**Background**

Make-up artists, event crews and bar owners need a tall director's chair: a folding armchair with a cloth seat and a cloth back. It lifts the sitter to the level of someone who stands beside it. It is carried from job to job, and also used at home. The chair is used indoors, where drinks and make-up get spilled. We expect to sell 20,000 a year.

**Goals**

- Seat edges 680 to 850 mm above the floor.
- Support for the feet 430 to 550 mm below the seat edges.
- Armrest tops 160 to 210 mm above the seat edges.
- The chair folds for carrying, using no more than ordinary household tools.
- It stays open while the sitter shifts about, and stays closed while carried.
- Both covers come off for washing.

**Constraints**

- Open, it takes up at most 650 mm in width and 520 mm in depth.
- Mass: at most 8 kg.
- Sitter: up to 100 kg, who may lean forward until the front legs carry everything.
- Getting up, the sitter may push down with 900 N on the footrest, or with 500 N on either armrest.
- Leaning back puts 250 N on the back.
- The seat must accept the trade's replacement covers. These are about 490 mm wide and 390 mm from front to back, with a 6.35 mm round rod in a pocket along each side.

## Design

**What the chair has to carry**

I design for a little more than the brief asks: 1,110 N on the seat, 1,000 N on the footrest and 300 N on the back. The hard cases are a sitter who leans forward, a push on one end of the footrest, and the sideways pull of a loaded cloth back on its posts.

**A tall cross that stays narrow**

1. *Two crossed leg frames that close side to side.* Each frame has two parallel legs, a seat rail and two stretchers. The narrow frame stands inside the wide one, and both turn on two rivets 418 mm above the floor.
2. *Legs at 57° to the floor.* At 45°, even the lowest seat allowed, 680 mm, would need about 670 mm from foot to opposite rail, past the 650 mm limit. At 57° the chair is 563 mm wide with its rails at 768 mm.
3. *Beech legs, 44 x 22 mm.* If the front two legs carry everything, the floor pushes up on each with 555 N, 255 mm sideways from the pivot. That is 142 N m on about 6,900 mm³ at the pivot hole, or 21 MPa. Beech breaks in bending at about 105 MPa.

**Keeping it open**

4. *A brace at front and rear.* The cloth alone could hold the cross, but only when its pull balances the spreading legs: 555 N x 486 mm / 343 mm = 786 N. The seat would then hang at 35° at the rails. Braces allow a flatter seat.
5. *Two-link toggles.* A loose strut could be lost. These links stay riveted to the legs, and each knee locks 2.5 mm below the line between its end rivets, where a tab on one link lands in a notch in the other.
6. *The seat keeps them locked.* It is sewn 9 mm narrower than it sits, which I estimate gives a 500 N pull. Each brace then carries 500 x 343 / 151 / 2 = 570 N, and lifting a knee takes about 2 x 570 x 2.5 / 98 = 29 N.
7. *Steel links, 20 x 3 mm.* I allow 1,100 N in one brace when the sitter leans. Taken as one plain strut 196 mm long, a brace buckles at about 2.4 kN. In 2 mm plate without ribs it would buckle at 0.7 kN.

**Cloth that comes off**

8. *Keyhole grooves in the seat rails.* A rod wrapped in 0.8 mm canvas is 7.95 mm thick. It slides lengthwise into a 9 mm bore but cannot pull through the 3.5 mm mouth.
9. *Sleeves on round posts.* The back is sewn 4 mm narrow, so it grips the posts and ties the arms together. It slides off upwards.

**Arms that get out of the way**

10. *Hinged arm frames.* Each leg frame turns 30° as the chair closes. Fixed arms would lean inward with it and clash before the frames met. Hinges on the rails' outer flanks let each arm swing out and hang beside the legs.
11. *No latch.* A raised arm's base rail lands on the seat's edge, which lies on the seat rail, and leaning back pulls it harder onto that stop.
12. *Back posts turned to 22 mm where the sleeves sit, with a 19 mm neck below.* At 300 N I estimate that each post takes 280 N inward as well as 150 N rearward, together 318 N. The neck sees 318 N x 87 mm / 673 mm³ = 41 MPa.

**A footrest between two moving frames**

13. *A removable board bolted to both front legs.* A board hinged to one leg could fold with the chair, but 900 N on its far end, 297 mm away, would put 267 N m on that leg's joint.
14. *A deep heel.* The board is 20 mm thick at its front edge. Its underside slopes at 15°, to 34 mm at the outer leg and 43 mm at the inner one, so it props on the legs well below its bolts. The legs' bolt holes are 10 mm for an M8 bolt, since the taut seat takes up the rivets' play and moves the legs slightly.

**Making 20,000 a year**

- Legs, base rails, armrests and footrest: planed, routed and drilled in jigs. The armrests and footrest have inside curves of 60 and 100 mm radius, which a large cutter can follow.
- Seat rails: cut from one moulded strip, then grooved, mortised and drilled. Both rails share one section.
- Back posts: planed bars with turned tops and routed tapers. Front posts are turned from dowel; stretchers and seat rods are cut from it.
- Visible wood: stained and varnished against spills; how the varnish bears drinks and make-up is to be tested.
- Links: S355 strip, blanked and formed in a progressive die, then zinc plated. The ribs are shallow, and the tab's inside radius is 0.8 of the thickness.
- Oblong washers for the footrest's nuts: pierced and blanked from 4 mm S355 strip, then painted brown.
- Covers: flat canvas blanks, bound with tape and sewn to a width gauge.

**Bought parts**

- Four steel hinges with unequal leaves, and their wood screws.
- Semi-tubular rivets, washers, wave washers and nylon spacers.
- M4 screws and cross dowels, which draw the leg tenons home.
- M8 bolts, sleeve nuts and large washers for the footrest.
- Nail-on nylon glides with domed soles, since they meet the floor at 12°.

**Order of assembly**

1. Glue each pair of legs to its stretchers and rail, draw the joints up with the M4 screws, and nail on the glides.
2. Pass the inner frame through the outer one. Add spacers and washers, and set the pivot rivets.
3. Rivet the links at their knees, then to the legs.
4. With the knees lifted, put the rods into the seat's pockets and slide the seat into the grooves.
5. Glue each arm frame. Both posts lean back 5°, so the base rail goes on in one stroke.
6. Screw on the hinges. Some of their screws also pin the tenons of legs and posts.
7. Slip on the back, press the knees down and bolt on the footrest.

**Check against the brief**

- Seat height: met, 768 mm at the rails.
- Footrest: met, 491 mm below them.
- Armrests: met, 177 to 187 mm above them.
- Width and depth: met, 563 and 464 mm.
- Mass: met, 7.0 kg.
- Sitter of 100 kg: to be tested. Legs and braces have margin by calculation; the seams and groove lips need proof.
- Footrest, 900 N: not met, as the chair tips first (see the end); its strength is to be tested. With 1,000 N on the front edge, over the left bolt, that bolt is pulled with about 3.2 kN. Under a round 20 mm washer the nut would press with about 15 MPa, and beech crushes from about 10. The oblong washers, 28 x 19 mm, bear on 384 mm², which makes 8.3 MPa. They are 4 mm thick, since they see about 275 MPa in bending and S355 yields at 355.
- Armrest, 500 N: not met, as the left one's front end is 62 mm ahead of the line through the front feet, and 68 N x 167 mm / 62 mm = 183 N there tips an empty chair. The floor rails described below must cure this too. Its strength is to be tested. Bending is about 15 MPa, but a push on the outer edge also twists the joints. It falls just outside the hinge pins, so the back must then hold the arm up.
- Back, 250 N: to be tested. At my 300 N the rear hinge may be pulled with 280 x 301 / 35.5 = 2.4 kN. Its leaf will bed into the rail a little, the wood beside the groove has little margin there, and the posts may dent their mortises. These stresses must be worked out before release, and the hinges or mortises enlarged if beech can't bear them.
- Folding with household tools: met, with one screwdriver. The price is that the footrest and back must come off first, and the arms be swung out.
- Staying open: to be tested, as the seat's pull is an estimate.
- Staying closed: to be tested. I estimate 1.8 N m of pivot friction against at most 1.4 N m.
- Washing: both covers come off. The seat slides out once the footrest and back are off, the arms hang down and the braces are released. That it fits again isn't shown: its 9 mm of stretch is under 2% of its width, and cotton can shrink more, so the canvas must be bought preshrunk.
- Replacement seats: the grooves suit the rods and the depth; how tightly a bought cover pulls is to be tested. My seat is about 492 mm wide when stretched, so a 490 mm cover would stretch by only 2 mm and hold the knees far less firmly. The grooves' spacing must be set to measured covers.

Two weak spots remain. The footrest stands ahead of the feet, so about 68 N x 167 mm / 54 mm = 210 N on it tips an empty chair, and less does so at its front edge. It is no step. A sitter who gets up puts far more there, so each frame needs a floor rail under its feet, with its front glide at least as far forward as the footrest's front edge. How the two rails lie side by side when folded has to be worked out. The leg tenons are only 15 mm long. Alone, they would rely on glue and screws against fore-and-aft rocking, which might loosen them in time, and a loose leg could drop the sitter. So each frame has a second stretcher, 57 mm down the legs from its seat rail, to share the rocking. The joints still need a long rocking test. The floor rails must fit in the 1.0 kg left below the mass limit.

The model that follows doesn't yet have the floor rails. The chair can't be released without them, since someone could fall.

design.py (build123d, millimetres) builds the pieces and their assembly, and ends with product, the parts list, where each made piece names the folder of its shop programs. Its other words: bodies: what moves as one, the first standing still; joins: how the copies of a body hold; joints: a tree, each at 0 in the pose drawn; after: joints that move first; holds_by: the pair that keeps a setting, or hand, or load; lifted: off the floor for this move; stops: copies that meet at the end of a range; loops: pins that close a linkage; order: each copy with the way it comes from, and how far; show: about six seconds of the product at work; comes_out: pulls right out; slings: cloth or cord fast to two bodies; seat: steadied by a rider; carries: the load of its use; yearly: how many are made in a year; spec: the ratings, loads, sizes and flows of such a product. Part 1 of 2:

FILE: design.py
"""Bar-height folding director's chair: beech scissor frame, canvas seat and back, toggle braces."""
from math import cos, radians, sin, tan

from build123d import *


SEAT_Z = 768  # top of the seat rails
EDGE_R, CORNER_R = 3, 4  # eased edges of the wood
GLUE = 0.1  # play of glued tenons

# Legs: x runs up the leg from the pivot
LEG_ANGLE = 57
LEG_W, LEG_T = 44, 22
LEG_FOOT = 489  # pivot to foot
FOOT_BEVEL, TOE_R = 17, 8
TAPER_FROM, TAPER_R, SHOULDER_W = 260, 600, 32
OUTER_Y = 184  # middle of an outer leg
BRACE_AT, FOOTREST_AT, STRETCHERS_AT = 180, -180, (-325, 330)  # the upper stretcher spares the leg tenons
STRETCHER_D = 20
STRETCHER_IN, STRETCHER_ROOM = 18, 0.5  # depth of its sockets, and room for glue at their floors

# Seat rails: the underside and both flanks slope
RAIL_L, RAIL_X = 420, 250  # length, outer edge
RAIL_SLOPE, RAIL_W, RAIL_H, RAIL_LAND, RAIL_R = 45, 35.5, 37.5, 6, 1
FLANK_DOWN, CROWN_R = 9, 100  # the outer flank aims this far below the top edge; beside the groove it curves away, so that no hinge bears on the lip
GROOVE_X, GROOVE_DOWN = 231, 7.5
GROOVE_D, GROOVE_MOUTH = 9, 3.5  # keyhole for standard covers with 1/4 inch rods
TENON_AT, TENON_W, TENON_H, TENON_R, MORTISE_DEEP = 20.5, 18, 15, 2, 15.2  # placed from the rail's lowest edge
PIN_OUT, PIN_BELOW, PIN_D, PIN_L, PIN_HOLE = 1, 14, 8, 10, 8.2  # cross dowel under the shoulder
DRAW_D, DRAW_L, DRAW_HOLE, DRAW_BORE = 4, 40, 4.5, 9.5  # screw along the leg, inboard of the groove, that draws the tenon home
DRAW_SEAT, DRAW_WASHER, DRAW_WASHER_T = 35, (4.3, 9), 0.8  # its washer, above the cross dowel

# Pivots and braces
RIVET_D, RIVET_HEAD, RIVET_HOLE, RIVET_PLAY = 6, (11, 1.8), 6.2, 0.1
KNEE_D, KNEE_HEAD, KNEE_HOLE = 5, (9, 1), 5.2
KNEE_DROP = 2.5  # the knee locks this far past centre
WASHER, WASHER_T = (6.4, 12), 1.6
WAVE_T, WAVES, THIN_WASHER_T = 0.5, 2, 1  # wave washers nested on a thin washer at each pivot, whose friction keeps the chair folded
KNEE_WASHER, KNEE_WASHER_T, SPACER_L = (5.3, 15), 2, 11
LINK_W, LINK_END, LINK_NOSE, LINK_R = 20, 11, 13, 1.5
LINK_T = 3  # a brace is a strut that carries up to 1100 N
RIB_AT, RIB_L, RIB_W, RIB_H = 50, 54, 4, 1
NOTCH_FROM, NOTCH_TO, NOTCH_RUN = 12, 30, 2
TAB_FROM, TAB_TO = 16, 26
TAB_REACH, TAB_R, RELIEF = 6, 2.4, 3

# Arms
ARM_X = 237
BASE_W, BASE_H = 34, 28
RAKE = 5  # both posts lean back alike, so that the base rail goes on in one stroke
FRONT_POST_END, FRONT_POST_BELLY = 19, 22
POST_FOOT, POST_W, POST_D, POST_NECK, POST_TOP_R = 22, 30, 22, 19, 5  # back post: a tapered bar with a turned top
POST_DEEP = 34  # front to back, down through the base rail
POST_WAIST, POST_TAPER, POST_SHOULDER, POST_H = 12, 130, 178, 358  # above the base rail
DOME_D, DOME_H, DOME_R = 46, 14, 18  # its turned shoulder
ARM_W, ARM_T, ARM_INSIDE, ARM_TAIL, ARM_NOSE = 44, 20, 17, 22, 44
ARM_RISE, ARM_SLOPE = 129, 1.5  # underside above the base rail, at the front post
ARM_WAIST, ARM_SWEEP, ARM_SWEEP_R = 210, 60, 60  # where the armrest narrows
SOCKET_DEEP, ARM_SOCKET_DEEP = 23, 13  # for the front post
ARM_TENON_W, ARM_MORTISE_R = 12, 2.5  # the armrest is let into the back post
ARM_TENON_L, ARM_MORTISE_DEEP, ARM_RELIEF = 18, 19, 4

# Arm hinges, on the outer faces of both rails under the posts; their screws also pin the tenons of posts and legs
HINGE_Y, HINGE_L, HINGE_T, KNUCKLE_D, HINGE_PIN, KNUCKLES = 152, 100, 4, 9, 4, 5
SHORT_LEAF, LONG_LEAF, LEAF_MARGIN, SCREW_PITCH = 29, 47, 6, 30
SCREW_D, SCREW_PILOT, ARM_SCREW_L, RAIL_SCREW_L = 4, 2.8, 30, 25

# Canvas
CLOTH_T, CLOTH_R, CLOTH_GAP = 0.8, 1, 0.1
TAPE_W, TAPE_T = 10, 0.3
SEAT_DEPTH, SEAT_SAG, SEAT_EDGE_R = 400, 4, 10  # the sag that use leaves, as its slope at the rails
BACK_H, BACK_FROM = 146, 192
# Both covers are cut and sewn narrower than they sit: the seat's pull of about 500 N holds the knees on their stops, and the back grips its posts.
SEAT_SHORT, BACK_SHORT = 9, 4  # they are drawn stretched, with this length taken from their seam allowances
BACK_GRIP = 0.1  # the sleeves' tape is pressed this far onto each post
ROD_D, ROD_L, POCKET_FLARE = 6.35, 378, 55  # 1/4 inch rods in sewn pockets
SLEEVE_ANGLE, SLEEVE_R, SEAM = 25, 10, 20

# Footrest and glides
FOOTREST_L, FOOTREST_W, FOOTREST_T, FOOTREST_R = 398, 52, 20, 10
FOOTREST_EDGE = 1.5  # small, so that the board props on the legs far below its bolts
FOOTREST_SLOPE = 15  # its underside deepens from the front edge to the legs, as a bracket does
STEP_HALF, STEP_R = 50, 100
NUT_HEAD, NUT_SLOT = 15, 1.6
NUT_D, NUT_L, NUT_CAP, NUT_HOLE = 10, 25, 3, 9.9  # knurled sleeve, pressed in
NUT_WASHER, NUT_WASHER_BORE, NUT_WASHER_T = (28, 19), 10.5, 4  # oblong, so that the bolts' pull doesn't dent the board
BOLT_WASHER, BOLT_WASHER_T = (8.4, 24), 2  # behind the legs
BOLT_D, BOLT_PITCH, BOLT_HEAD, BOLT_HOLE = 8, 1.25, (16, 6), 8.4  # class 8.8, close in the board, which they carry in shear too
LEG_BOLT_HOLE = 10  # ISO 273 coarse, since the seat's pull takes up the rivets' play and brings the legs' holes closer together
SHORT_BOLT, LONG_BOLT = 65, 100
GLIDE_D, GLIDE_H, GLIDE_DOME, GLIDE_R = 25, 7, 30, 2
NAIL_D, NAIL_L, NAIL_HEAD, NAIL_IN = 2, 25, (6, 1), 3  # the glide is moulded round its nail's head
NAIL_PILOT, NAIL_DEEP = 1.6, 16

UP = (Align.CENTER, Align.CENTER, Align.MIN)
DOWN = (Align.CENTER, Align.CENTER, Align.MAX)


def sind(a):
    return sin(radians(a))


def cosd(a):
    return cos(radians(a))


def tand(a):
    return tan(radians(a))


# Worked out from the sizes above
LEG_GAP = 2 * WASHER_T + 2 * LINK_T + KNEE_WASHER_T
INNER_Y = OUTER_Y - LEG_T - LEG_GAP
BRACE_Y = (OUTER_Y + INNER_Y) / 2
BRACE_X = BRACE_AT * cosd(LEG_ANGLE)
TAB_ROOT = LINK_W / 2 - LINK_T - TAB_R  # where the tab's bend begins
FOOTREST_X = -FOOTREST_AT * cosd(LEG_ANGLE)
FOOTREST_DEEP = FOOTREST_W + OUTER_Y - INNER_Y
FOOTREST_Y = -OUTER_Y - LEG_T / 2 - FOOTREST_W  # its front edge
FOOTREST_UNDER = Plane.XY.offset(-FOOTREST_T / 2).rotated((-FOOTREST_SLOPE, 0, 0))
FOOTREST_HEEL = FOOTREST_T + FOOTREST_DEEP * tand(FOOTREST_SLOPE)  # its thickness at the inner leg
SOLE = Plane((FOOT_BEVEL / 2 - LEG_FOOT, (FOOT_BEVEL - LEG_W) / 2, 0), x_dir=(1, -1, 0), z_dir=(1, 1, 0))
GLIDE_TILT = LEG_ANGLE - 45
GLIDE_DROP = GLIDE_DOME - (GLIDE_DOME - GLIDE_H) * cosd(GLIDE_TILT)
PIVOT_Z = GLIDE_DROP - SOLE.origin.X * sind(LEG_ANGLE) - SOLE.origin.Y * cosd(LEG_ANGLE)
BRACE_Z = PIVOT_Z + BRACE_AT * sind(LEG_ANGLE)
FOOTREST_Z = PIVOT_Z + FOOTREST_AT * sind(LEG_ANGLE)
BASE_Z = SEAT_Z + 2 * CLOTH_T + CLOTH_GAP
POST_Z = BASE_Z + BASE_H
SLEEVE_WRAP = (POST_D + CLOTH_T) / 2 + TAPE_T  # radius at mid-cloth

# Places on the right side; the left side is the same, turned about z
TURNED = Rot(0, 0, 180)
LEG_AT = Location((0, 0, PIVOT_Z), (90, 0, LEG_ANGLE))
RAIL_AT = Pos(RAIL_X, 0, SEAT_Z)
KEEL = Vector((FLANK_DOWN - RAIL_H) / tand(RAIL_SLOPE), 0, -RAIL_H)  # the rail's lowest edge
FLANK = Vector(cosd(RAIL_SLOPE), 0, sind(RAIL_SLOPE))
ACROSS = Vector(-FLANK.Z, 0, FLANK.X)
CROWN = KEEL + FLANK * FLANK.dot(Vector(GROOVE_X - RAIL_X, 0, -GROOVE_DOWN) - KEEL)  # where the flank is nearest the groove
RAIL_UNDER = Plane(KEEL + ACROSS * TENON_AT, x_dir=(0, 1, 0), z_dir=FLANK)
SHOULDER = Plane(LEG_AT.inverse() * RAIL_AT * RAIL_UNDER.location)
PIN_AT = Plane(SHOULDER.from_local_coords((0, -PIN_OUT, -PIN_BELOW)), x_dir=(0, 0, 1), z_dir=(1, 0, 0))  # in the leg, z along its screw
PIN_DEEP = (LEG_T + PIN_L) / 2
DRAW_AT = RAIL_AT.inverse() * LEG_AT * PIN_AT.offset(DRAW_SEAT).location  # in the rail
DRAW_DEEP = DRAW_L + 6
TENON_PILOT = RAIL_SCREW_L + 3  # runs out into the draw screw's hole
HINGE_X = ARM_X + BASE_W / 2 + KNUCKLE_D / 2
HINGE_Z = SEAT_Z - FLANK_DOWN + (HINGE_X - RAIL_X) * tand(RAIL_SLOPE) - KNUCKLE_D / 2 / cosd(RAIL_SLOPE)
RAIL_LEAF = Plane((HINGE_X, 0, HINGE_Z), x_dir=-FLANK, z_dir=-ACROSS).location
ARM_LEAF = Plane((HINGE_X, 0, HINGE_Z), x_dir=(0, 0, 1), z_dir=(1, 0, 0)).location
PINNED = (POST_Z - HINGE_Z - SHORT_LEAF + LEAF_MARGIN) / cosd(RAKE)  # down each post to the hinge screw that pins it
FRONT_POST_AT, POST_AT = [Location((0, y, POST_Z - PINNED * cosd(RAKE)), (-RAKE, 0, 0)) * Pos(0, 0, PINNED) for y in (-HINGE_Y - SCREW_PITCH, HINGE_Y)]
POST_PIN = Location((0, 0, -PINNED), (0, 90, 0))
ARM_TILT = RAKE + ARM_SLOPE  # between armrest and posts
ARM_AT = FRONT_POST_AT * Location((0, 0, ARM_RISE), (ARM_TILT, 0, 0))
POST_FRONT = Plane.XZ.offset(POST_DEEP / 2)
POST_FACE = Plane(ARM_AT.inverse() * POST_AT * POST_FRONT.location)  # in the armrest
ARM_END = Axis((0, 0, ARM_T / 2), (0, 1, 0)).intersect(POST_FACE.offset(-ARM_TENON_L))
ARM_SILL = POST_FACE.to_local_coords(Axis.Y.intersect(POST_FACE)).Y  # up the back post to the armrest's underside


def leaf_holes(reach):
    """A leaf's screw holes, on its face."""
    return [Pos(reach - LEAF_MARGIN, k * SCREW_PITCH, HINGE_T - KNUCKLE_D / 2) for k in (-1, 0, 1)]


def hinge_screws(leaf, reach):
    """The screws of both hinges in one rail."""
    return [Pos(0, y, 0) * leaf * hole for y in (-HINGE_Y, HINGE_Y) for hole in leaf_holes(reach)]


def tenon_pin(leg_y):
    """Where a hinge screw enters the tenon of the leg that stands at leg_y, in that leg."""
    leg = Pos(0, leg_y, 0) * LEG_AT
    return leg.inverse() * min(hinge_screws(RAIL_LEAF, LONG_LEAF), key=lambda screw: abs(screw.position.Y - leg_y))


def outline(corners):
    """A face from its corners: x, y and radius."""
    with BuildSketch() as face:
        Polygon(*[corner[:2] for corner in corners], align=None)
        for x, y, radius in corners:
            if radius:
                fillet(face.vertices().sort_by_distance((x, y))[0], radius)
    return face.sketch


def leg_outline():
    edge, cheek = LEG_W / 2, (TENON_W - GLUE) / 2
    inner = (edge - SHOULDER.origin.Y) / SHOULDER.y_dir.Y
    top = [(inner - SHOULDER_W, 0, 0), (-cheek, 0, TENON_R), (-cheek, TENON_H, 0), (cheek, TENON_H, 0), (cheek, 0, TENON_R), (inner, 0, 0)]
    return outline([(-LEG_FOOT, edge, TOE_R), (-LEG_FOOT, FOOT_BEVEL - edge, 0), (FOOT_BEVEL - LEG_FOOT, -edge, 0), (TAPER_FROM, -edge, TAPER_R),
                    *[(*tuple(SHOULDER.from_local_coords((0, across, up)))[:2], r) for across, up, r in top]])


def make_leg(leg_y, inside, footrest):
    """leg_y: the leg's distance from the middle; inside: the face, +1 or -1 along z, that takes the stretchers."""
    with BuildPart() as leg:
        extrude(leg_outline(), LEG_T / 2, both=True)
        fillet(leg.edges().filter_by(Plane.XY), EDGE_R)
        with Locations((0, 0), (BRACE_AT, 0)):
            Hole(RIVET_HOLE / 2)
        if footrest:
            with Locations((FOOTREST_AT, 0)):
                Hole(LEG_BOLT_HOLE / 2)
        with Locations(*[(at, 0, inside * LEG_T / 2) for at in STRETCHERS_AT]):
            Hole(STRETCHER_D / 2, STRETCHER_IN)
        with Locations(PIN_AT.origin - (0, 0, inside * LEG_T / 2)):
            Hole(PIN_HOLE / 2, PIN_DEEP)
        with Locations(PIN_AT.offset(DRAW_SEAT)):
            Hole(DRAW_HOLE / 2, DRAW_DEEP)
        with Locations(tenon_pin(inside * leg_y)):
            Hole(SCREW_PILOT / 2, TENON_PILOT)
        with Locations(SOLE):
            Hole(NAIL_PILOT / 2, NAIL_DEEP)
    return leg.part


def make_front_outer_leg():
    return make_leg(OUTER_Y, 1, True)


def make_rear_outer_leg():
    return make_leg(OUTER_Y, -1, False)


def make_front_inner_leg():
    return make_leg(INNER_Y, -1, True)


def make_rear_inner_leg():
    return make_leg(INNER_Y, 1, False)


def rail_strip():
    """The five-sided strip, with a crowned outer flank, that the seat rail is cut from."""
    inner = KEEL + ACROSS * RAIL_W
    corners = [(0, -RAIL_LAND), (0, 0), (inner.X - inner.Z / tand(RAIL_SLOPE), 0), (inner.X, inner.Z), (KEEL.X, KEEL.Z)]
    return outline([*[(x, z, RAIL_R) for x, z in corners], (CROWN.X, CROWN.Z, CROWN_R)])


def rail_section():
    """The strip with the keyhole groove for the seat."""
    groove = GROOVE_X - RAIL_X
    with BuildSketch() as section:
        add(rail_strip())
        with Locations((groove, -GROOVE_DOWN)):
            Circle(GROOVE_D / 2, mode=Mode.SUBTRACT)
            Rectangle(GROOVE_MOUTH, GROOVE_DOWN, align=(Align.CENTER, Align.MIN), mode=Mode.SUBTRACT)
        fillet(section.vertices().sort_by_distance((groove, 0))[:2], RAIL_R)
    return section.sketch


def mortise_outline():
    with BuildSketch() as mortise:
        RectangleRounded(LEG_T + GLUE, TENON_W, EDGE_R)
    return mortise.sketch


def make_seat_rail(leg_y):
    with BuildPart() as rail:
        extrude(Plane.XZ * rail_section(), RAIL_L / 2, both=True)
        with BuildSketch(RAIL_UNDER):
            with GridLocations(2 * leg_y, 0, 2, 1):
                add(mortise_outline())
        extrude(amount=MORTISE_DEEP, mode=Mode.SUBTRACT)
        underside = rail.faces().filter_by(RAIL_UNDER).sort_by(SortBy.AREA)[-1]
        chamfer([edge for mouth in underside.inner_wires() for edge in mouth.edges()], TENON_R)
        with Locations(DRAW_AT * Pos(0, 0, RAIL_H)), GridLocations(2 * leg_y, 0, 2, 1):
            CounterBoreHole(DRAW_HOLE / 2, DRAW_BORE / 2, RAIL_H)
        with Locations(*[RAIL_AT.inverse() * screw for screw in hinge_screws(RAIL_LEAF, LONG_LEAF)]):
            Hole(SCREW_PILOT / 2, RAIL_SCREW_L + 1)
    return rail.part


def make_left_seat_rail():
    return make_seat_rail(OUTER_Y)


def make_right_seat_rail():
    return make_seat_rail(INNER_Y)


def stretcher_length(leg_y):
    return 2 * (leg_y - LEG_T / 2 + STRETCHER_IN - STRETCHER_ROOM)


def make_stretcher(leg_y):
    with BuildPart() as stretcher:
        Cylinder((STRETCHER_D - GLUE) / 2, stretcher_length(leg_y))
    return stretcher.part


def make_long_stretcher():
    return make_stretcher(OUTER_Y)


def make_short_stretcher():
    return make_stretcher(INNER_Y)


def link_corners(nose):
    """A link's plate: the knee is near the origin, the leg's rivet toward -x; nose: the corners past the notch."""
    end, edge = -BRACE_X - LINK_END, LINK_W / 2
    return [(-NOTCH_FROM, edge, LINK_R), (-NOTCH_FROM - NOTCH_RUN, edge - LINK_T, LINK_R), (NOTCH_RUN - NOTCH_TO, edge - LINK_T, LINK_R),
            (-NOTCH_TO, edge, LINK_R), (end, edge, edge - 0.1), (end, -edge, edge - 0.1), *nose]


def notched_corners():
    return link_corners([(LINK_NOSE, -LINK_W / 2, LINK_R), (LINK_NOSE, LINK_W / 2, LINK_R)])


def stop_corners(tab_end):
    """tab_end: how far the tab runs along y, flat."""
    back, floor, r = TAB_FROM - RELIEF, TAB_ROOT - RELIEF, RELIEF / 2 - 0.1
    return link_corners([(TAB_TO, -LINK_W / 2, LINK_R), (TAB_TO, tab_end, 0), (TAB_FROM, tab_end, 0), (TAB_FROM, floor, r), (back, floor, r), (back, LINK_W / 2, LINK_R)])


def make_link(corners):
    """Plate, rib and holes; the rib stands toward the leg, clear of the other link."""
    with BuildPart() as link:
        extrude(outline(corners), LINK_T)
        for z, mode in ((LINK_T, Mode.ADD), (0, Mode.SUBTRACT)):
            with BuildSketch(Plane.XY.offset(z)):
                with Locations((-RIB_AT, 0)):
                    SlotOverall(RIB_L + 2 * RIB_H, RIB_W + 2 * RIB_H)
            extrude(amount=RIB_H, taper=45, mode=mode)
        with Locations((-BRACE_X, 0)):
            Hole(RIVET_HOLE / 2)
        with Locations((0, -KNEE_DROP)):
            Hole(KNEE_HOLE / 2)
    return link.part


def make_front_notched_link():
    return make_link(notched_corners())


def make_front_stop_link():
    with BuildPart() as link:
        add(make_link(stop_corners(TAB_ROOT)))
        root = link.faces().filter_by(Plane.XZ).sort_by_distance((TAB_TO, TAB_ROOT))[0]
        revolve(root, Axis((0, TAB_ROOT, -TAB_R), (-1, 0, 0)), 90)
        extrude(link.faces().sort_by(Axis.Z)[0], TAB_REACH - TAB_R)
    return link.part


def other_hand(part):
    """The rear brace is the front one's mirror image."""
    with BuildPart() as link:
        add(part)
        mirror(about=Plane.XZ, mode=Mode.REPLACE)
    return link.part


def make_rear_notched_link():
    return other_hand(make_front_notched_link())


def make_rear_stop_link():
    return other_hand(make_front_stop_link())


def base_outline():
    with BuildSketch() as face:
        RectangleRounded(BASE_W, RAIL_L, CORNER_R)
    return face.sketch


def base_screws(hand):
    turn = Location() if hand > 0 else TURNED
    return [turn * Pos(-ARM_X, 0, -BASE_Z) * screw for screw in hinge_screws(ARM_LEAF, SHORT_LEAF)]


def post_mortise():
    with BuildSketch() as mortise:
        RectangleRounded(POST_FOOT + GLUE, POST_DEEP + GLUE, CORNER_R)
    return mortise.sketch


def make_base_rail(hand):
    """hand: +1 on the right, -1 on the left."""
    with BuildPart() as rail:
        extrude(base_outline(), BASE_H)
        fillet(rail.edges().filter_by(Plane.XY), EDGE_R)
        with Locations(Pos(0, 0, -BASE_Z) * FRONT_POST_AT):
            Hole(FRONT_POST_END / 2, SOCKET_DEEP)
        extrude(Pos(0, 0, -BASE_Z) * POST_AT * post_mortise(), 2 * BASE_H, both=True, mode=Mode.SUBTRACT)
        with Locations(*base_screws(hand)):
            Hole(SCREW_PILOT / 2, ARM_SCREW_L + 1)
    return rail.part


def make_left_base_rail():
    return make_base_rail(-1)


def make_right_base_rail():
    return make_base_rail(1)


def front_post_profile():
    """Half the turned outline, radius along x, from the bottom up."""
    r, top = (FRONT_POST_END - GLUE) / 2, ARM_RISE + ARM_SOCKET_DEEP - GLUE
    with BuildLine() as line:
        Polyline((r - 1, -SOCKET_DEEP), (r, 1 - SOCKET_DEEP), (r, 1))
        ThreePointArc((r, 1), (FRONT_POST_BELLY / 2, ARM_RISE / 2), (r, ARM_RISE - 2))
        Polyline((r, ARM_RISE - 2), (r, top - 1), (r - 1, top))
    return line.wire()


def back_post_profile():
    """Half the turned top, radius along x, from the shoulder up."""
    neck = POST_NECK / 2
    with BuildLine() as line:
        RadiusArc((DOME_D / 2, POST_SHOULDER - DOME_H), (neck, POST_SHOULDER), -DOME_R)
        Polyline((neck, POST_SHOULDER), (neck, POST_SHOULDER + 2), (POST_D / 2, POST_SHOULDER + 6), (POST_D / 2, POST_H - POST_TOP_R))
        RadiusArc((POST_D / 2, POST_H - POST_TOP_R), (POST_D / 2 - POST_TOP_R, POST_H), -POST_TOP_R)
    return line.wire()


def turned(profile):
    ends = profile.vertices().sort_by(Axis.Y)
    with BuildPart() as part:
        with BuildSketch(Plane.XZ):
            with BuildLine():
                add(profile)
                Polyline(ends[-1], (0, ends[-1].Y), (0, ends[0].Y), ends[0])
            make_face()
        revolve()
    return part.part


def make_front_post():
    with BuildPart() as post:
        add(turned(front_post_profile()))
        with Locations(POST_PIN):
            Hole(SCREW_PILOT / 2)
    return post.part

def back_post_outline():
    """The bar from the front, before its top is turned and its foot mitred."""
    side = [(POST_FOOT / 2, -BASE_H - 5, 0), (POST_FOOT / 2, POST_WAIST, TAPER_R), (POST_W / 2, POST_TAPER, TAPER_R), (POST_W / 2, POST_H, 0)]
    return outline(side + [(-x, z, r) for x, z, r in reversed(side)])


def arm_mortise():
    """Taller than the tenon, which rises in it, so that its top shows above the armrest."""
    with BuildSketch() as mortise:
        with Locations((0, ARM_SILL)):
            RectangleRounded(ARM_TENON_W + GLUE, ARM_T + ARM_TENON_L * tand(ARM_TILT) + ARM_MORTISE_R, ARM_MORTISE_R, align=(Align.CENTER, Align.MIN))
    return mortise.sketch

def make_back_post():
    with BuildPart() as turning:  # all that the lathe leaves
        add(turned(back_post_profile()))
        extrude(turning.faces().sort_by(Axis.Z)[0], POST_H)
    with BuildPart() as post:
        extrude(Plane.XZ * back_post_outline(), POST_DEEP / 2, both=True)
        fillet(post.edges().filter_by(Plane.XZ) - post.edges().filter_by(Axis.X), CORNER_R)
        add(turning.part, mode=Mode.INTERSECT)
        split(bisect_by=Plane(POST_AT.inverse() * Pos(0, 0, BASE_Z)), keep=Keep.TOP)
        with BuildSketch(POST_FRONT):
            add(arm_mortise())
            with Locations((0, ARM_SILL + ARM_RELIEF / 2)):
                SlotCenterToCenter(ARM_TENON_W, ARM_RELIEF)  # clears the corners, so that the tenon sits on the sill
        extrude(amount=-ARM_MORTISE_DEEP, mode=Mode.SUBTRACT)
        with Locations(POST_PIN):
            Hole(SCREW_PILOT / 2)
    return post.part


def arm_outline(hand):
    """The armrest before its tenon is cut: straight inside, widened outside."""
    tail, outside, end = ARM_TAIL / 2, ARM_W - ARM_INSIDE, ARM_END.Y + 5
    corners = [(-ARM_INSIDE, -ARM_NOSE, CORNER_R), (outside, -ARM_NOSE, CORNER_R), (outside, ARM_WAIST, ARM_SWEEP_R),
               (tail, ARM_WAIST + ARM_SWEEP, ARM_SWEEP_R), (tail, end, 0), (-tail, end, 0)]
    return outline([(hand * x, y, r) for x, y, r in corners[::hand]])


def make_armrest(hand):
    with BuildPart() as arm:
        extrude(arm_outline(hand), ARM_T)
        fillet(arm.edges().filter_by(Plane.XY) - arm.faces().sort_by(Axis.Y)[-1].edges(), EDGE_R)
        split(bisect_by=POST_FACE.offset(-ARM_TENON_L), keep=Keep.TOP)
        with Locations(POST_FACE), Locations((0, ARM_SILL)), GridLocations(ARM_TENON_W + ARM_TAIL, 0, 2, 1):
            Box(ARM_TAIL, 3 * ARM_T, ARM_TENON_L, align=DOWN, mode=Mode.SUBTRACT)  # the tenon's cheeks
        with Locations(Rot(-ARM_TILT, 0, 0)):
            Hole(FRONT_POST_END / 2, ARM_SOCKET_DEEP)
    return arm.part


def make_left_armrest():
    return make_armrest(-1)


def make_right_armrest():
    return make_armrest(1)


def footrest_outline():
    """The rear edge sweeps back on the left to reach the inner leg."""
    end, deep = FOOTREST_L / 2, FOOTREST_DEEP
    return outline([(-end, 0, FOOTREST_R), (end, 0, FOOTREST_R), (end, FOOTREST_W, FOOTREST_R), (STEP_HALF, FOOTREST_W, STEP_R),
                    (-STEP_HALF, deep, STEP_R), (-end, deep, FOOTREST_R)])


def make_footrest():
    with BuildPart() as board:
        extrude(Pos(0, 0, FOOTREST_T / 2) * footrest_outline(), -FOOTREST_HEEL - 1)
        split(bisect_by=FOOTREST_UNDER, keep=Keep.TOP)
        fillet(board.faces().filter_by(Plane.XY).edges() + board.faces().filter_by(FOOTREST_UNDER).edges(), FOOTREST_EDGE)
        with Locations(Plane.XZ), GridLocations(2 * FOOTREST_X, 0, 2, 1):
            CounterBoreHole(BOLT_HOLE / 2, NUT_HOLE / 2, NUT_L + 1)
    return board.part


def seat_folds():
    """From the middle outward: flat length, turn (+ to the left), radius at mid-cloth."""
    tight, ply, wrap = CLOTH_R + CLOTH_T / 2, CLOTH_T + CLOTH_GAP, (ROD_D + CLOTH_T) / 2
    turn_x = GROOVE_X - ply / 2 - tight
    sag_r = (turn_x - SEAM - 2 * CLOTH_T * cosd(SEAT_SAG)) / sind(SEAT_SAG) - SEAT_EDGE_R
    flare = (wrap * cosd(POCKET_FLARE) - ply / 2 - tight * (1 - cosd(POCKET_FLARE))) / sind(POCKET_FLARE)
    neck = GROOVE_DOWN - CLOTH_R - (tight + wrap) * sind(POCKET_FLARE) - flare * cosd(POCKET_FLARE)
    return [(0, SEAT_SAG, sag_r), (2 * CLOTH_T, -SEAT_SAG, SEAT_EDGE_R), (SEAM, -90, tight + ply), (neck, POCKET_FLARE, tight),
            (flare, -180 - 2 * POCKET_FLARE, wrap), (flare, POCKET_FLARE, tight), (neck, 90, tight)]


def back_folds():
    """From the middle outward, round the post and back to the seam."""
    slant = (SLEEVE_WRAP * (1 + cosd(SLEEVE_ANGLE)) - SLEEVE_R * (1 - cosd(SLEEVE_ANGLE)) - CLOTH_T - CLOTH_GAP) / sind(SLEEVE_ANGLE)
    return [(ARM_X - BACK_GRIP, 180 + SLEEVE_ANGLE, SLEEVE_WRAP), (slant, -SLEEVE_ANGLE, SLEEVE_R)]


def cloth_path(folds, short):
    """Half a cover at mid-cloth, from its middle to its cut end."""
    with BuildLine() as path:
        at, way = Vector(), Vector(1, 0)
        for flat, turn, radius in folds:
            if flat:
                at = Line(at, at + way * flat) @ 1
            arc = JernArc(at, way, radius, turn)
            at, way = arc @ 1, arc % 1
        Line(at, at + way * (SEAM - short / 2))
    return path.wire()


def make_canvas(path, width):
    with BuildPart() as canvas:
        with BuildSketch(Plane.YZ):
            Rectangle(CLOTH_T, width)
        sweep(path=path)
        mirror(about=Plane.YZ)
    return canvas.part


def make_seat():
    return make_canvas(cloth_path(seat_folds(), SEAT_SHORT), SEAT_DEPTH)


def make_back():
    return make_canvas(cloth_path(back_folds(), BACK_SHORT), BACK_H)


def make_seat_rod():
    with BuildPart() as rod:
        Cylinder(ROD_D / 2, ROD_L)
    return rod.part


def make_nut_washer():
    with BuildPart() as washer:
        with BuildSketch():
            RectangleRounded(*NUT_WASHER, CORNER_R)
        extrude(amount=NUT_WASHER_T)
        Hole(NUT_WASHER_BORE / 2)
    return washer.part


# Bought parts


def make_binding(path, width):
    """Tape, folded over one long edge of a cover."""
    with BuildPart() as tape:
        for edge in path.edges():
            with BuildSketch(Plane(edge @ 0, x_dir=(0, 0, 1), z_dir=edge % 0)), Locations(((width - TAPE_W + TAPE_T) / 2, 0)):
                Rectangle(TAPE_W + TAPE_T, CLOTH_T + 2 * TAPE_T)
            sweep(path=edge)
        mirror(about=Plane.YZ)
        add(make_canvas(path, width), mode=Mode.SUBTRACT)
    return tape.part


def make_nail():
    head, high = NAIL_HEAD
    with BuildPart() as nail:
        with Locations((0, 0, -NAIL_IN)):
            Cylinder(head / 2, high, align=DOWN)
            Cylinder(NAIL_D / 2, NAIL_L, align=UP)
        chamfer(nail.edges().sort_by(Axis.Z)[-1], 0.4 * NAIL_D)
    return nail.part


def make_glide():
    """A solid button with a domed sole."""
    with BuildPart() as glide:
        Cylinder(GLIDE_D / 2, GLIDE_H, align=DOWN)
        with Locations((0, 0, GLIDE_DOME - GLIDE_H)):
            Sphere(GLIDE_DOME, mode=Mode.INTERSECT)
        fillet(glide.edges().filter_by(Plane.XY).sort_by(Axis.Z)[0], GLIDE_R)
        add(make_nail(), mode=Mode.SUBTRACT)
    return glide.part


def make_rivet(d, grip, head, high):
    """Semi-tubular rivet with an oval head, its tail rolled over."""
    with BuildPart() as rivet:
        with BuildSketch(Plane.XZ):
            with BuildLine():
                TangentArc((0, high), (head / 2, high / 4), tangent=(1, 0))
                Polyline((head / 2, high / 4), (head / 2, 0), (d / 2, 0), (d / 2, -grip), (0.75 * d, -grip))
                SagittaArc((0.75 * d, -grip), (0.35 * d, -grip), 0.8)
                Polyline((0.35 * d, -grip), (0.35 * d, 1 - grip), (0, 2 - grip), (0, high))
            make_face()
        revolve()
    return rivet.part


def make_ring(bore, outside, thick):
    with BuildPart() as ring:
        Cylinder(outside / 2, thick, align=UP)
        Hole(bore / 2)
    return ring.part


def make_screw(d, length, head, high, drive):
    """Button-head screw with a hexagon socket, or pan-head screw with a cross recess."""
    with BuildPart() as screw:
        Cylinder(head / 2, high, align=UP)
        fillet(screw.edges().sort_by(Axis.Z)[-1], 0.7 * high)
        Cylinder(d / 2, length, align=DOWN)
        chamfer(screw.edges().sort_by(Axis.Z)[0], d / 10)
        with BuildSketch(Plane.XY.offset(high)):
            if drive == "cross":
                Rectangle(d, d / 5)
                Rectangle(d / 5, d)
            else:
                RegularPolygon(0.31 * d, 6, major_radius=False)
        extrude(amount=-0.6 * high, mode=Mode.SUBTRACT)
    return screw.part


def make_wood_screw(length):
    with BuildPart() as screw:
        with BuildSketch(Plane.XZ):
            Polygon((0, 0), (0, -length), (SCREW_D / 2, 1.2 * SCREW_D - length), (SCREW_D / 2, -SCREW_D / 2), (SCREW_D, 0), align=None)
        revolve()
        with PolarLocations(0, 2, angular_range=180):
            Box(SCREW_D, SCREW_D / 5, SCREW_D / 2, mode=Mode.SUBTRACT)
    return screw.part


def make_cap_nut():
    with BuildPart() as nut:
        with BuildSketch(Plane.XZ):
            with BuildLine():
                TangentArc((0, NUT_CAP), (NUT_HEAD / 2, 0.5), tangent=(1, 0))
                Polyline((NUT_HEAD / 2, 0.5), (NUT_HEAD / 2, 0), (NUT_D / 2, 0), (NUT_D / 2, -NUT_L),
                         (BOLT_D / 2, -NUT_L), (BOLT_D / 2, -NUT_CAP), (0, -NUT_CAP), (0, NUT_CAP))
            make_face()
        revolve()
        with Locations((0, 0, NUT_CAP)):
            Box(NUT_HEAD, NUT_SLOT, 2 * NUT_SLOT, mode=Mode.SUBTRACT)
    return nut.part


def make_cross_dowel():
    with BuildPart() as barrel:
        Cylinder(PIN_D / 2, PIN_L, align=DOWN)
        chamfer(barrel.edges().filter_by(GeomType.CIRCLE), 0.5)
        with Locations(Location((0, 0, -PIN_L / 2), (0, 90, 0))):
            Hole(DRAW_D / 2)
        Box(2 * PIN_D, 1.5, 3, mode=Mode.SUBTRACT)
    return barrel.part


def make_leaf(reach, first):
    """A hinge leaf about its pin's axis; the one with the first knuckle holds the pin."""
    pitch, r = HINGE_L / KNUCKLES, KNUCKLE_D / 2
    with BuildPart() as leaf:
        with Locations((r + 0.2, 0, -r)):
            Box(reach - r - 0.2, HINGE_L, HINGE_T, align=(Align.MIN, Align.CENTER, Align.MIN))
        fillet(leaf.edges().filter_by(Axis.Z).group_by(Axis.X)[-1], 3)
        for k in range(0 if first else 1, KNUCKLES, 2):
            with BuildSketch(Plane.XZ.offset((k + 0.5) * pitch - HINGE_L / 2)):
                Circle(r)
                with Locations((0, -r)):
                    Rectangle(r + 0.2, HINGE_T, align=(Align.MIN, Align.MIN))
            extrude(amount=pitch / 2 - (0 if first else 0.1), both=True)
        with Locations(Plane.XZ):
            Cylinder(HINGE_PIN / 2 + (0 if first else 0.03), HINGE_L, mode=Mode.ADD if first else Mode.SUBTRACT)
        with Locations(*leaf_holes(reach)):
            CounterSinkHole(SCREW_D / 2 + 0.15, SCREW_D, counter_sink_angle=90)
    return leaf.part


def along_y(x, y, z, way):
    """A place whose z axis points along +y (way = 1) or -y."""
    return Location((x, y, z), (-90 * way, 0, 0))


# Stacks at the crossings
OUTER_FACE, INNER_FACE = OUTER_Y + LEG_T / 2, INNER_Y - LEG_T / 2
LINK_FACE = KNEE_WASHER_T / 2 + LINK_T
PIVOT_GRIP = 2 * LEG_T + LEG_GAP + THIN_WASHER_T + WAVES * WAVE_T
OUTER_GRIP = LEG_T + WASHER_T + LINK_T + RIVET_PLAY
INNER_GRIP = OUTER_GRIP + WASHER_T
KNEE_GRIP = 2 * LINK_FACE + RIVET_PLAY
KNEE_Z = BRACE_Z - KNEE_DROP
ENDS = (-1, 1)  # front and rear, or left and right
SAG = (seat_folds()[0][2] + SEAT_EDGE_R) * (1 - cosd(SEAT_SAG)) + 2 * CLOTH_T * sind(SEAT_SAG)

if __name__ == "__main__":
    legs = [TURNED * Pos(0, OUTER_Y, 0) * LEG_AT, TURNED * Pos(0, -OUTER_Y, 0) * LEG_AT, Pos(0, -INNER_Y, 0) * LEG_AT, Pos(0, INNER_Y, 0) * LEG_AT]
    sides = [TURNED, Location()]
    front_brace, rear_brace = Pos(0, -BRACE_Y, BRACE_Z), Pos(0, BRACE_Y, BRACE_Z)
    front_link, rear_link = [along_y(0, e * KNEE_WASHER_T / 2, 0, e) for e in ENDS]
    washer, cross_dowel, glide, nail = make_ring(*WASHER, WASHER_T), make_cross_dowel(), make_glide(), make_nail()
    draw_screw, rail_screw, arm_screw = make_screw(DRAW_D, DRAW_L, 7.6, 2.2, "socket"), make_wood_screw(RAIL_SCREW_L), make_wood_screw(ARM_SCREW_L)
    seat_at = Location((0, 0, BASE_Z - CLOTH_T / 2 - SAG), (90, 0, 0))
    back_at = POST_AT * Pos(0, -SLEEVE_WRAP, BACK_FROM + BACK_H / 2)
    edges = [Location(), Rot(0, 180, 0)]
    seat_binding = make_binding(cloth_path(seat_folds(), SEAT_SHORT), SEAT_DEPTH)
    back_binding = make_binding(cloth_path(back_folds(), BACK_SHORT), BACK_H)
    front_post, back_post = make_front_post(), make_back_post()
    rail_leaf, arm_leaf = make_leaf(LONG_LEAF, True), make_leaf(SHORT_LEAF, False)
    nut_seats = [along_y(e * FOOTREST_X, FOOTREST_Y, FOOTREST_Z, -1) for e in ENDS]
    bolt_seats = [along_y(-FOOTREST_X, -INNER_FACE, FOOTREST_Z, 1), along_y(FOOTREST_X, LEG_T - OUTER_FACE, FOOTREST_Z, 1)]
    assembly = Compound(children=[
        legs[0] * make_front_outer_leg(),  # Front outer leg-1
        legs[1] * make_rear_outer_leg(),  # Rear outer leg-1
        legs[2] * make_front_inner_leg(),  # Front inner leg-1
        legs[3] * make_rear_inner_leg(),  # Rear inner leg-1
        TURNED * RAIL_AT * make_left_seat_rail(),  # Left seat rail-1
        RAIL_AT * make_right_seat_rail(),  # Right seat rail-1
        *[TURNED * LEG_AT * Pos(at, 0, 0) * make_long_stretcher() for at in STRETCHERS_AT],  # Long stretcher
        *[LEG_AT * Pos(at, 0, 0) * make_short_stretcher() for at in STRETCHERS_AT],  # Short stretcher
        *[leg * PIN_AT.location * Rot(0, 90 * way, 0) * Pos(0, 0, PIN_L / 2) * cross_dowel for leg, way in zip(legs, (-1, 1, 1, -1))],  # Cross dowel
        *[leg * PIN_AT.offset(DRAW_SEAT).location * make_ring(*DRAW_WASHER, DRAW_WASHER_T) for leg in legs],  # Rail washer
        *[leg * PIN_AT.offset(DRAW_SEAT + DRAW_WASHER_T).location * draw_screw for leg in legs],  # Rail screw
        *[leg * SOLE.location * glide for leg in legs],  # Glide
        *[leg * SOLE.location * nail for leg in legs],  # Nail
        *[along_y(0, e * OUTER_FACE, PIVOT_Z, e) * make_rivet(RIVET_D, PIVOT_GRIP, *RIVET_HEAD) for e in ENDS],  # Pivot rivet
        *[along_y(0, e * (INNER_Y + LEG_T / 2), PIVOT_Z, e) * make_ring(*WASHER, SPACER_L) for e in ENDS],  # Pivot spacer
        *[along_y(0, e * (INNER_FACE - THIN_WASHER_T - k * WAVE_T), PIVOT_Z, -e) * make_ring(*WASHER, WAVE_T) for k in range(WAVES) for e in ENDS],  # Wave washer
        *[along_y(0, e * INNER_FACE, PIVOT_Z, -e) * make_ring(*WASHER, THIN_WASHER_T) for e in ENDS],  # Thin washer
        *[along_y(-BRACE_X, e * (OUTER_Y - LEG_T / 2), BRACE_Z, -e) * washer for e in ENDS],  # Washer
        *[along_y(BRACE_X, e * (INNER_Y + LEG_T / 2), BRACE_Z, e) * washer for e in ENDS],  # Washer
        *[along_y(BRACE_X, e * INNER_FACE, BRACE_Z, -e) * washer for e in ENDS],  # Washer
        front_brace * front_link * make_front_notched_link(),  # Front notched link-1
        front_brace * TURNED * front_link * make_front_stop_link(),  # Front stop link-1
        rear_brace * TURNED * rear_link * make_rear_notched_link(),  # Rear notched link-1
        rear_brace * rear_link * make_rear_stop_link(),  # Rear stop link-1
        *[along_y(-BRACE_X, e * OUTER_FACE, BRACE_Z, e) * make_rivet(RIVET_D, OUTER_GRIP, *RIVET_HEAD) for e in ENDS],  # Outer brace rivet
        *[along_y(BRACE_X, e * (BRACE_Y - KNEE_WASHER_T / 2), BRACE_Z, e) * make_rivet(RIVET_D, INNER_GRIP, *RIVET_HEAD) for e in ENDS],  # Inner brace rivet
        *[along_y(0, e * (BRACE_Y + LINK_FACE), KNEE_Z, e) * make_rivet(KNEE_D, KNEE_GRIP, *KNEE_HEAD) for e in ENDS],  # Knee rivet
        *[along_y(0, e * (BRACE_Y - KNEE_WASHER_T / 2), KNEE_Z, e) * make_ring(*KNEE_WASHER, KNEE_WASHER_T) for e in ENDS],  # Knee washer
        Pos(-ARM_X, 0, BASE_Z) * make_left_base_rail(),  # Left base rail-1
        Pos(ARM_X, 0, BASE_Z) * make_right_base_rail(),  # Right base rail-1
        *[Pos(e * ARM_X, 0, 0) * FRONT_POST_AT * front_post for e in ENDS],  # Front post
        *[Pos(e * ARM_X, 0, 0) * POST_AT * back_post for e in ENDS],  # Back post
        Pos(-ARM_X, 0, 0) * ARM_AT * make_left_armrest(),  # Left armrest-1
        Pos(ARM_X, 0, 0) * ARM_AT * make_right_armrest(),  # Right armrest-1
        *[side * Pos(0, e * HINGE_Y, 0) * RAIL_LEAF * rail_leaf for side in sides for e in ENDS],  # Rail leaf
        *[side * Pos(0, e * HINGE_Y, 0) * ARM_LEAF * arm_leaf for side in sides for e in ENDS],  # Arm leaf
        *[side * screw * rail_screw for side in sides for screw in hinge_screws(RAIL_LEAF, LONG_LEAF)],  # Short hinge screw
        *[side * screw * arm_screw for side in sides for screw in hinge_screws(ARM_LEAF, SHORT_LEAF)],  # Hinge screw
        seat_at * make_seat(),  # Seat-1
        *[seat_at * edge * seat_binding for edge in edges],  # Seat binding
        *[along_y(e * GROOVE_X, 0, SEAT_Z - GROOVE_DOWN, 1) * make_seat_rod() for e in ENDS],  # Seat rod
        back_at * make_back(),  # Back-1
        *[back_at * edge * back_binding for edge in edges],  # Back binding
        Pos(0, FOOTREST_Y, FOOTREST_Z) * make_footrest(),  # Footrest-1
        *[seat * make_nut_washer() for seat in nut_seats],  # Nut washer
        *[seat * Pos(0, 0, NUT_WASHER_T) * make_cap_nut() for seat in nut_seats],  # Cap nut
        *[seat * make_ring(*BOLT_WASHER, BOLT_WASHER_T) for seat in bolt_seats],  # Bolt washer
        bolt_seats[0] * Pos(0, 0, BOLT_WASHER_T) * make_screw(BOLT_D, LONG_BOLT, *BOLT_HEAD, "cross"),  # Long bolt-1
        bolt_seats[1] * Pos(0, 0, BOLT_WASHER_T) * make_screw(BOLT_D, SHORT_BOLT, *BOLT_HEAD, "cross"),  # Short bolt-1
    ])


FRONT, REAR, TOP = [0, -1, 0], [0, 1, 0], [0, 0, 1]

POST_WAY = [0, sind(RAKE), cosd(RAKE)]
ARM_DROP = 213.8  # an armrest meets its front leg
FOLDED = 115.9  # turn of the left links when the frames meet
BACK_DOWN = -14.2  # the sleeves meet the posts' shoulders
UNSCREWED = (NUT_L - NUT_CAP) / BOLT_PITCH * 360
BOLTS_OUT = {"long bolt": UNSCREWED, "short bolt": UNSCREWED}
TAKEN_OFF = {"footrest": 120, "back": 260}
ARMS_AJAR = {"left arm": 30, "right arm": 30}  # the arms then lie side by side when the chair is folded
LEGS = ["Front outer leg", "Rear outer leg", "Front inner leg", "Rear inner leg"]
WOODEN = [*LEGS, "Left seat rail", "Right seat rail", "Long stretcher", "Short stretcher", "Left base rail", "Right base rail",
          "Front post", "Back post", "Left armrest", "Right armrest", "Footrest"]
LINKS = ["Front notched link", "Front stop link", "Rear notched link", "Rear stop link"]
STAIN = "mahogany"  # the colour of the stain under the varnish
HINGE = f"butt hinge {HINGE_L} x {SHORT_LEAF + LONG_LEAF} x {HINGE_T}, solid drawn steel S355, unequal leaves, 3 screws a leaf"
GLIDE = f"nail {NAIL_D} x {NAIL_L}, steel, with a moulded-on nylon glide {GLIDE_D} x {GLIDE_H}"

def copies(name, *numbers):
    return [f"{name}-{n}" for n in numbers]


def six_screws(name, side):
    """The hinge screws of that name on side 1 (left) or 2 (right)."""
    return copies(name, *range(6 * side - 5, 6 * side + 1))


def bindings(cover):
    return copies(f"{cover} binding", 1, 2)


def made(names, material, finish):
    return {name: {"folder": name.lower().replace(" ", "_"), "material": material, "finish": finish} for name in names}


def steel(name, **more):
    return {"bought": name, "material": "zinc steel", "finish": "zinc steel", **more}


def thread(male, d, pitch, start, end):
    return [{"male": male, "d": d, "pitch": pitch, "from": start, "to": end}]


def put(names, way, travel):
    return {"put": [names] if isinstance(names, str) else names, "from": way, "travel": travel}


def bolt(length):
    return steel(f"furniture bolt M{BOLT_D} x {length}, pan head, cross recess, steel 8.8",
                 threads=thread(True, BOLT_D, BOLT_PITCH, [0, 0, 30 - length], [0, 0, -length]))


def frame_steps(kind, stretchers, rail, pair, hand):
    flank, sole = [hand * FLANK.X, 0, FLANK.Z], [hand * sind(GLIDE_TILT), 0, -cosd(GLIDE_TILT)]
    along = [hand * cosd(LEG_ANGLE), 0, sind(LEG_ANGLE)]
    return [{"put": [f"Rear {kind} leg-1"]}, put(stretchers, FRONT, 30), put(f"Front {kind} leg-1", FRONT, 30), put(rail, flank, 30),
            put(f"Cross dowel-{pair[0]}", FRONT, 30), put(f"Cross dowel-{pair[1]}", REAR, 30),
            put(copies("Rail washer", *pair), along, 20), put(copies("Rail screw", *pair), along, 70),
            *[put([f"Glide-{n}", f"Nail-{n}"], sole, 30) for n in pair]]


def cover_steps(cover, way):
    first, second = bindings(cover)
    return [{"put": [f"{cover}-1"]}, put(first, way, 20), put(second, [-v for v in way], 20)]


def brace_steps(end, n, outside):
    return [{"put": [f"{end} stop link-1"]}, put(f"Knee washer-{n}", FRONT, 20), put(f"{end} notched link-1", FRONT, 20),
            put(f"Knee rivet-{n}", outside, 20)]


def arm_steps(side, n):
    below = [-v for v in POST_WAY]
    return [{"put": [f"Back post-{n}"]}, put(f"{side} armrest-1", [0, -cosd(ARM_SLOPE), -sind(ARM_SLOPE)], 30),
            put(f"Front post-{n}", below, 30), put(f"{side} base rail-1", below, 40)]


def hinge_steps(n, hand):
    return [*[put([f"Rail leaf-{k}", f"Arm leaf-{k}"], [hand, 0, 0], 30) for k in (2 * n - 1, 2 * n)],
            put(six_screws("Short hinge screw", n), [-hand * ACROSS.X, 0, -ACROSS.Z], 30), put(six_screws("Hinge screw", n), [hand, 0, 0], 30)]


def arm_body(side, n):
    return [f"{side} base rail-1", f"{side} armrest-1", f"Front post-{n}", f"Back post-{n}",
            *copies("Arm leaf", 2 * n - 1, 2 * n), *six_screws("Hinge screw", n)]


def glued(these, those):
    return [[a, b, "glue"] for a in these for b in those]


def arm_glue(side, n):
    return glued([f"Front post-{n}", f"Back post-{n}"], [f"{side} base rail-1", f"{side} armrest-1"])


product = {
    "name": "Bar-height folding director's chair",
    "yearly": 20000,
    "pieces": {
        **made(WOODEN, "beech", STAIN),
        **made(["Seat rod"], "beech", "beech"),
        **made(["Seat", "Back"], "fabric", "white fabric"),  # cotton canvas; the two rows of stitches at each pocket and sleeve aren't drawn
        **{f"{cover} binding": {"bought": f"cotton binding tape {2 * TAPE_W + 2} x {TAPE_T}, from the roll", "material": "fabric", "finish": "white fabric"}
           for cover in ("Seat", "Back")},
        **made(LINKS, "structural steel S355", "yellow zinc"),  # S355MC strip
        **made(["Nut washer"], "structural steel S355", "#6e3418 paint"),
        "Glide": {"bought": GLIDE, "material": "PA6", "finish": "white plastic"},
        "Nail": steel(GLIDE),
        "Pivot rivet": steel("semi-tubular rivet 6 x 60, oval head, steel", set=True),
        "Outer brace rivet": steel("semi-tubular rivet 6 x 30, oval head, steel", set=True),
        "Inner brace rivet": steel("semi-tubular rivet 6 x 32, oval head, steel", set=True),
        "Knee rivet": steel("semi-tubular rivet 5 x 11, low oval head, steel", set=True),
        "Washer": {"bought": f"ISO7089 M{RIVET_D}"},
        "Thin washer": steel(f"thin washer M{RIVET_D}, 6.4 x 12 x {THIN_WASHER_T}, steel"),
        "Wave washer": {"bought": f"DIN137 M{RIVET_D}"},
        "Knee washer": steel("heavy washer DIN 7349 M5, 15 x 2, steel"),
        "Pivot spacer": {"bought": f"round spacer M6 x {SPACER_L}, bore 6.4, outside 12, nylon", "material": "PA6", "finish": "white plastic"},
        "Cross dowel": steel("cross dowel barrel nut M4, 8 x 10, slotted, steel",
                             threads=thread(False, DRAW_D, 0.7, [-PIN_D / 2, 0, -PIN_L / 2], [PIN_D / 2, 0, -PIN_L / 2])),
        "Rail washer": {"bought": f"ISO7089 M{DRAW_D}"},
        "Rail screw": {"bought": f"ISO7380 M{DRAW_D}x{DRAW_L}"},
        "Rail leaf": steel(HINGE),
        "Arm leaf": steel(HINGE),
        "Hinge screw": {"bought": f"WOOD {SCREW_D}x{ARM_SCREW_L}"},
        "Short hinge screw": {"bought": f"WOOD {SCREW_D}x{RAIL_SCREW_L}"},
        "Cap nut": steel(f"sleeve nut M{BOLT_D} x {NUT_L}, slotted domed head {NUT_HEAD}, knurled, steel",
                         threads=thread(False, BOLT_D, BOLT_PITCH, [0, 0, -NUT_L], [0, 0, -NUT_CAP])),
        "Bolt washer": steel("large or penny washer ISO7093 M8, 24 x 2, zinc steel"),
        "Long bolt": bolt(LONG_BOLT),
        "Short bolt": bolt(SHORT_BOLT),
    },
    "bodies": {
        "outer frame": ["Front outer leg-1"],
        "inner frame": ["Front inner leg-1", "Rear inner leg-1", "Right seat rail-1", *copies("Short stretcher", 1, 2), "Seat rod-2",
                        *[c for name in ("Cross dowel", "Rail washer", "Rail screw", "Glide", "Nail", "Rail leaf") for c in copies(name, 3, 4)],
                        *copies("Inner brace rivet", 1, 2), *copies("Thin washer", 1, 2), *copies("Washer", 3, 4, 5, 6), *six_screws("Short hinge screw", 2)],
        # The two braces are separate, and are lifted together; each front link stands with the link behind it
        "left links": ["Front notched link-1", "Rear stop link-1", *copies("Knee rivet", 1, 2), *copies("Knee washer", 1, 2)],
        "right links": ["Front stop link-1", "Rear notched link-1"],
        "left arm": arm_body("Left", 1),
        "right arm": arm_body("Right", 2),
        "seat": ["Seat-1", *bindings("Seat"), "Seat rod-1"],  # the right rod stands with its rail, with which it folds
        "back": ["Back-1", *bindings("Back")],
        "footrest": ["Footrest-1", "Cap nut-1", "Cap nut-2", "Nut washer-1", "Nut washer-2"],
        "long bolt": ["Long bolt-1", "Bolt washer-1"],
        "short bolt": ["Short bolt-1", "Bolt washer-2"],
    },
    "joins": [
        *glued(["Front outer leg-1", "Rear outer leg-1"], [*copies("Long stretcher", 1, 2), "Left seat rail-1"]),
        *glued(["Front inner leg-1", "Rear inner leg-1"], [*copies("Short stretcher", 1, 2), "Right seat rail-1"]),
        *arm_glue("Left", 1), *arm_glue("Right", 2),
        *[[tape, f"{cover}-1", "sew"] for cover in ("Seat", "Back") for tape in bindings(cover)],
        *[[nut, "Footrest-1", "press"] for nut in copies("Cap nut", 1, 2)],  # the knurl stands 0.2 proud and isn't drawn
        *[[rod, "Seat-1", "rests"] for rod in copies("Seat rod", 1, 2)],  # lengthwise only its pocket's friction holds a rod
    ],
    "joints": [
        *[{"name": name, "type": "screw", "on": "footrest", "moves": name, "at": [e * FOOTREST_X, 0, FOOTREST_Z], "axis": REAR,
           "pitch": BOLT_PITCH, "range": [0, UNSCREWED], "comes_out": True} for name, e in zip(BOLTS_OUT, ENDS)],
        # The footrest is bolted to both frames and the back sits on both arms; each is listed on the outer frame alone
        {"name": "footrest", "type": "slide", "on": "outer frame", "moves": "footrest", "at": [0, FOOTREST_Y, FOOTREST_Z], "axis": FRONT,
         "range": [0, TAKEN_OFF["footrest"]], "comes_out": True, "after": BOLTS_OUT},
        {"name": "back", "type": "slide", "on": "outer frame", "moves": "back", "at": list(POST_AT.position), "axis": POST_WAY,
         "range": [BACK_DOWN, TAKEN_OFF["back"]], "comes_out": True, "holds_by": ["Back binding-1", "Back post-1"]},
        # The seat slides out for washing. In use its own pull holds it, which wedges both pockets under the grooves' lips.
        {"name": "seat", "type": "slide", "on": "outer frame", "moves": "seat", "at": [-GROOVE_X, 0, SEAT_Z - GROOVE_DOWN], "axis": FRONT,
         "range": [0, RAIL_L], "comes_out": True, "holds_by": ["Seat binding-1", "Left seat rail-1"]},
        # Raised, an arm rests on the seat's edge and the back ties it; without the back it swings freely.
        *[{"name": arm, "type": "hinge", "on": frame, "moves": arm, "at": [e * HINGE_X, 0, HINGE_Z], "axis": [0, e, 0],
           "range": [0, ARM_DROP], "after": {"back": TAKEN_OFF["back"]}, "holds_by": "hand"}
          for arm, frame, e in zip(ARMS_AJAR, ("outer frame", "inner frame"), ENDS)],
        {"name": "scissors", "type": "hinge", "on": "outer frame", "moves": "inner frame", "at": [0, 0, PIVOT_Z], "axis": FRONT,
         "holds_by": ["Wave washer-1", "Thin washer-1"]},
        {"name": "fold", "type": "hinge", "on": "outer frame", "moves": "left links", "at": [-BRACE_X, -BRACE_Y, BRACE_Z], "axis": FRONT,
         "range": [0, FOLDED], "lifted": True, "after": {**BOLTS_OUT, **TAKEN_OFF, **ARMS_AJAR}},
        {"name": "right links", "type": "hinge", "on": "inner frame", "moves": "right links", "at": [BRACE_X, -BRACE_Y, BRACE_Z], "axis": REAR},
    ],
    "loops": [{"between": ["left links", "right links"], "at": [0, -BRACE_Y, KNEE_Z], "axis": REAR}],
    "stops": [
        {"joint": "fold", "at": 0, "between": ["Front stop link-1", "Front notched link-1"]},
        {"joint": "fold", "at": FOLDED, "between": ["Front outer leg-1", "Right seat rail-1"]},
        {"joint": "back", "at": BACK_DOWN, "between": ["Back binding-2", "Back post-1"]},
        {"joint": "left arm", "at": 0, "between": ["Left base rail-1", "Seat-1"]},
        {"joint": "right arm", "at": 0, "between": ["Right base rail-1", "Seat-1"]},
        {"joint": "left arm", "at": ARM_DROP, "between": ["Left armrest-1", "Front outer leg-1"]},
        {"joint": "right arm", "at": ARM_DROP, "between": ["Right armrest-1", "Front inner leg-1"]},
    ],
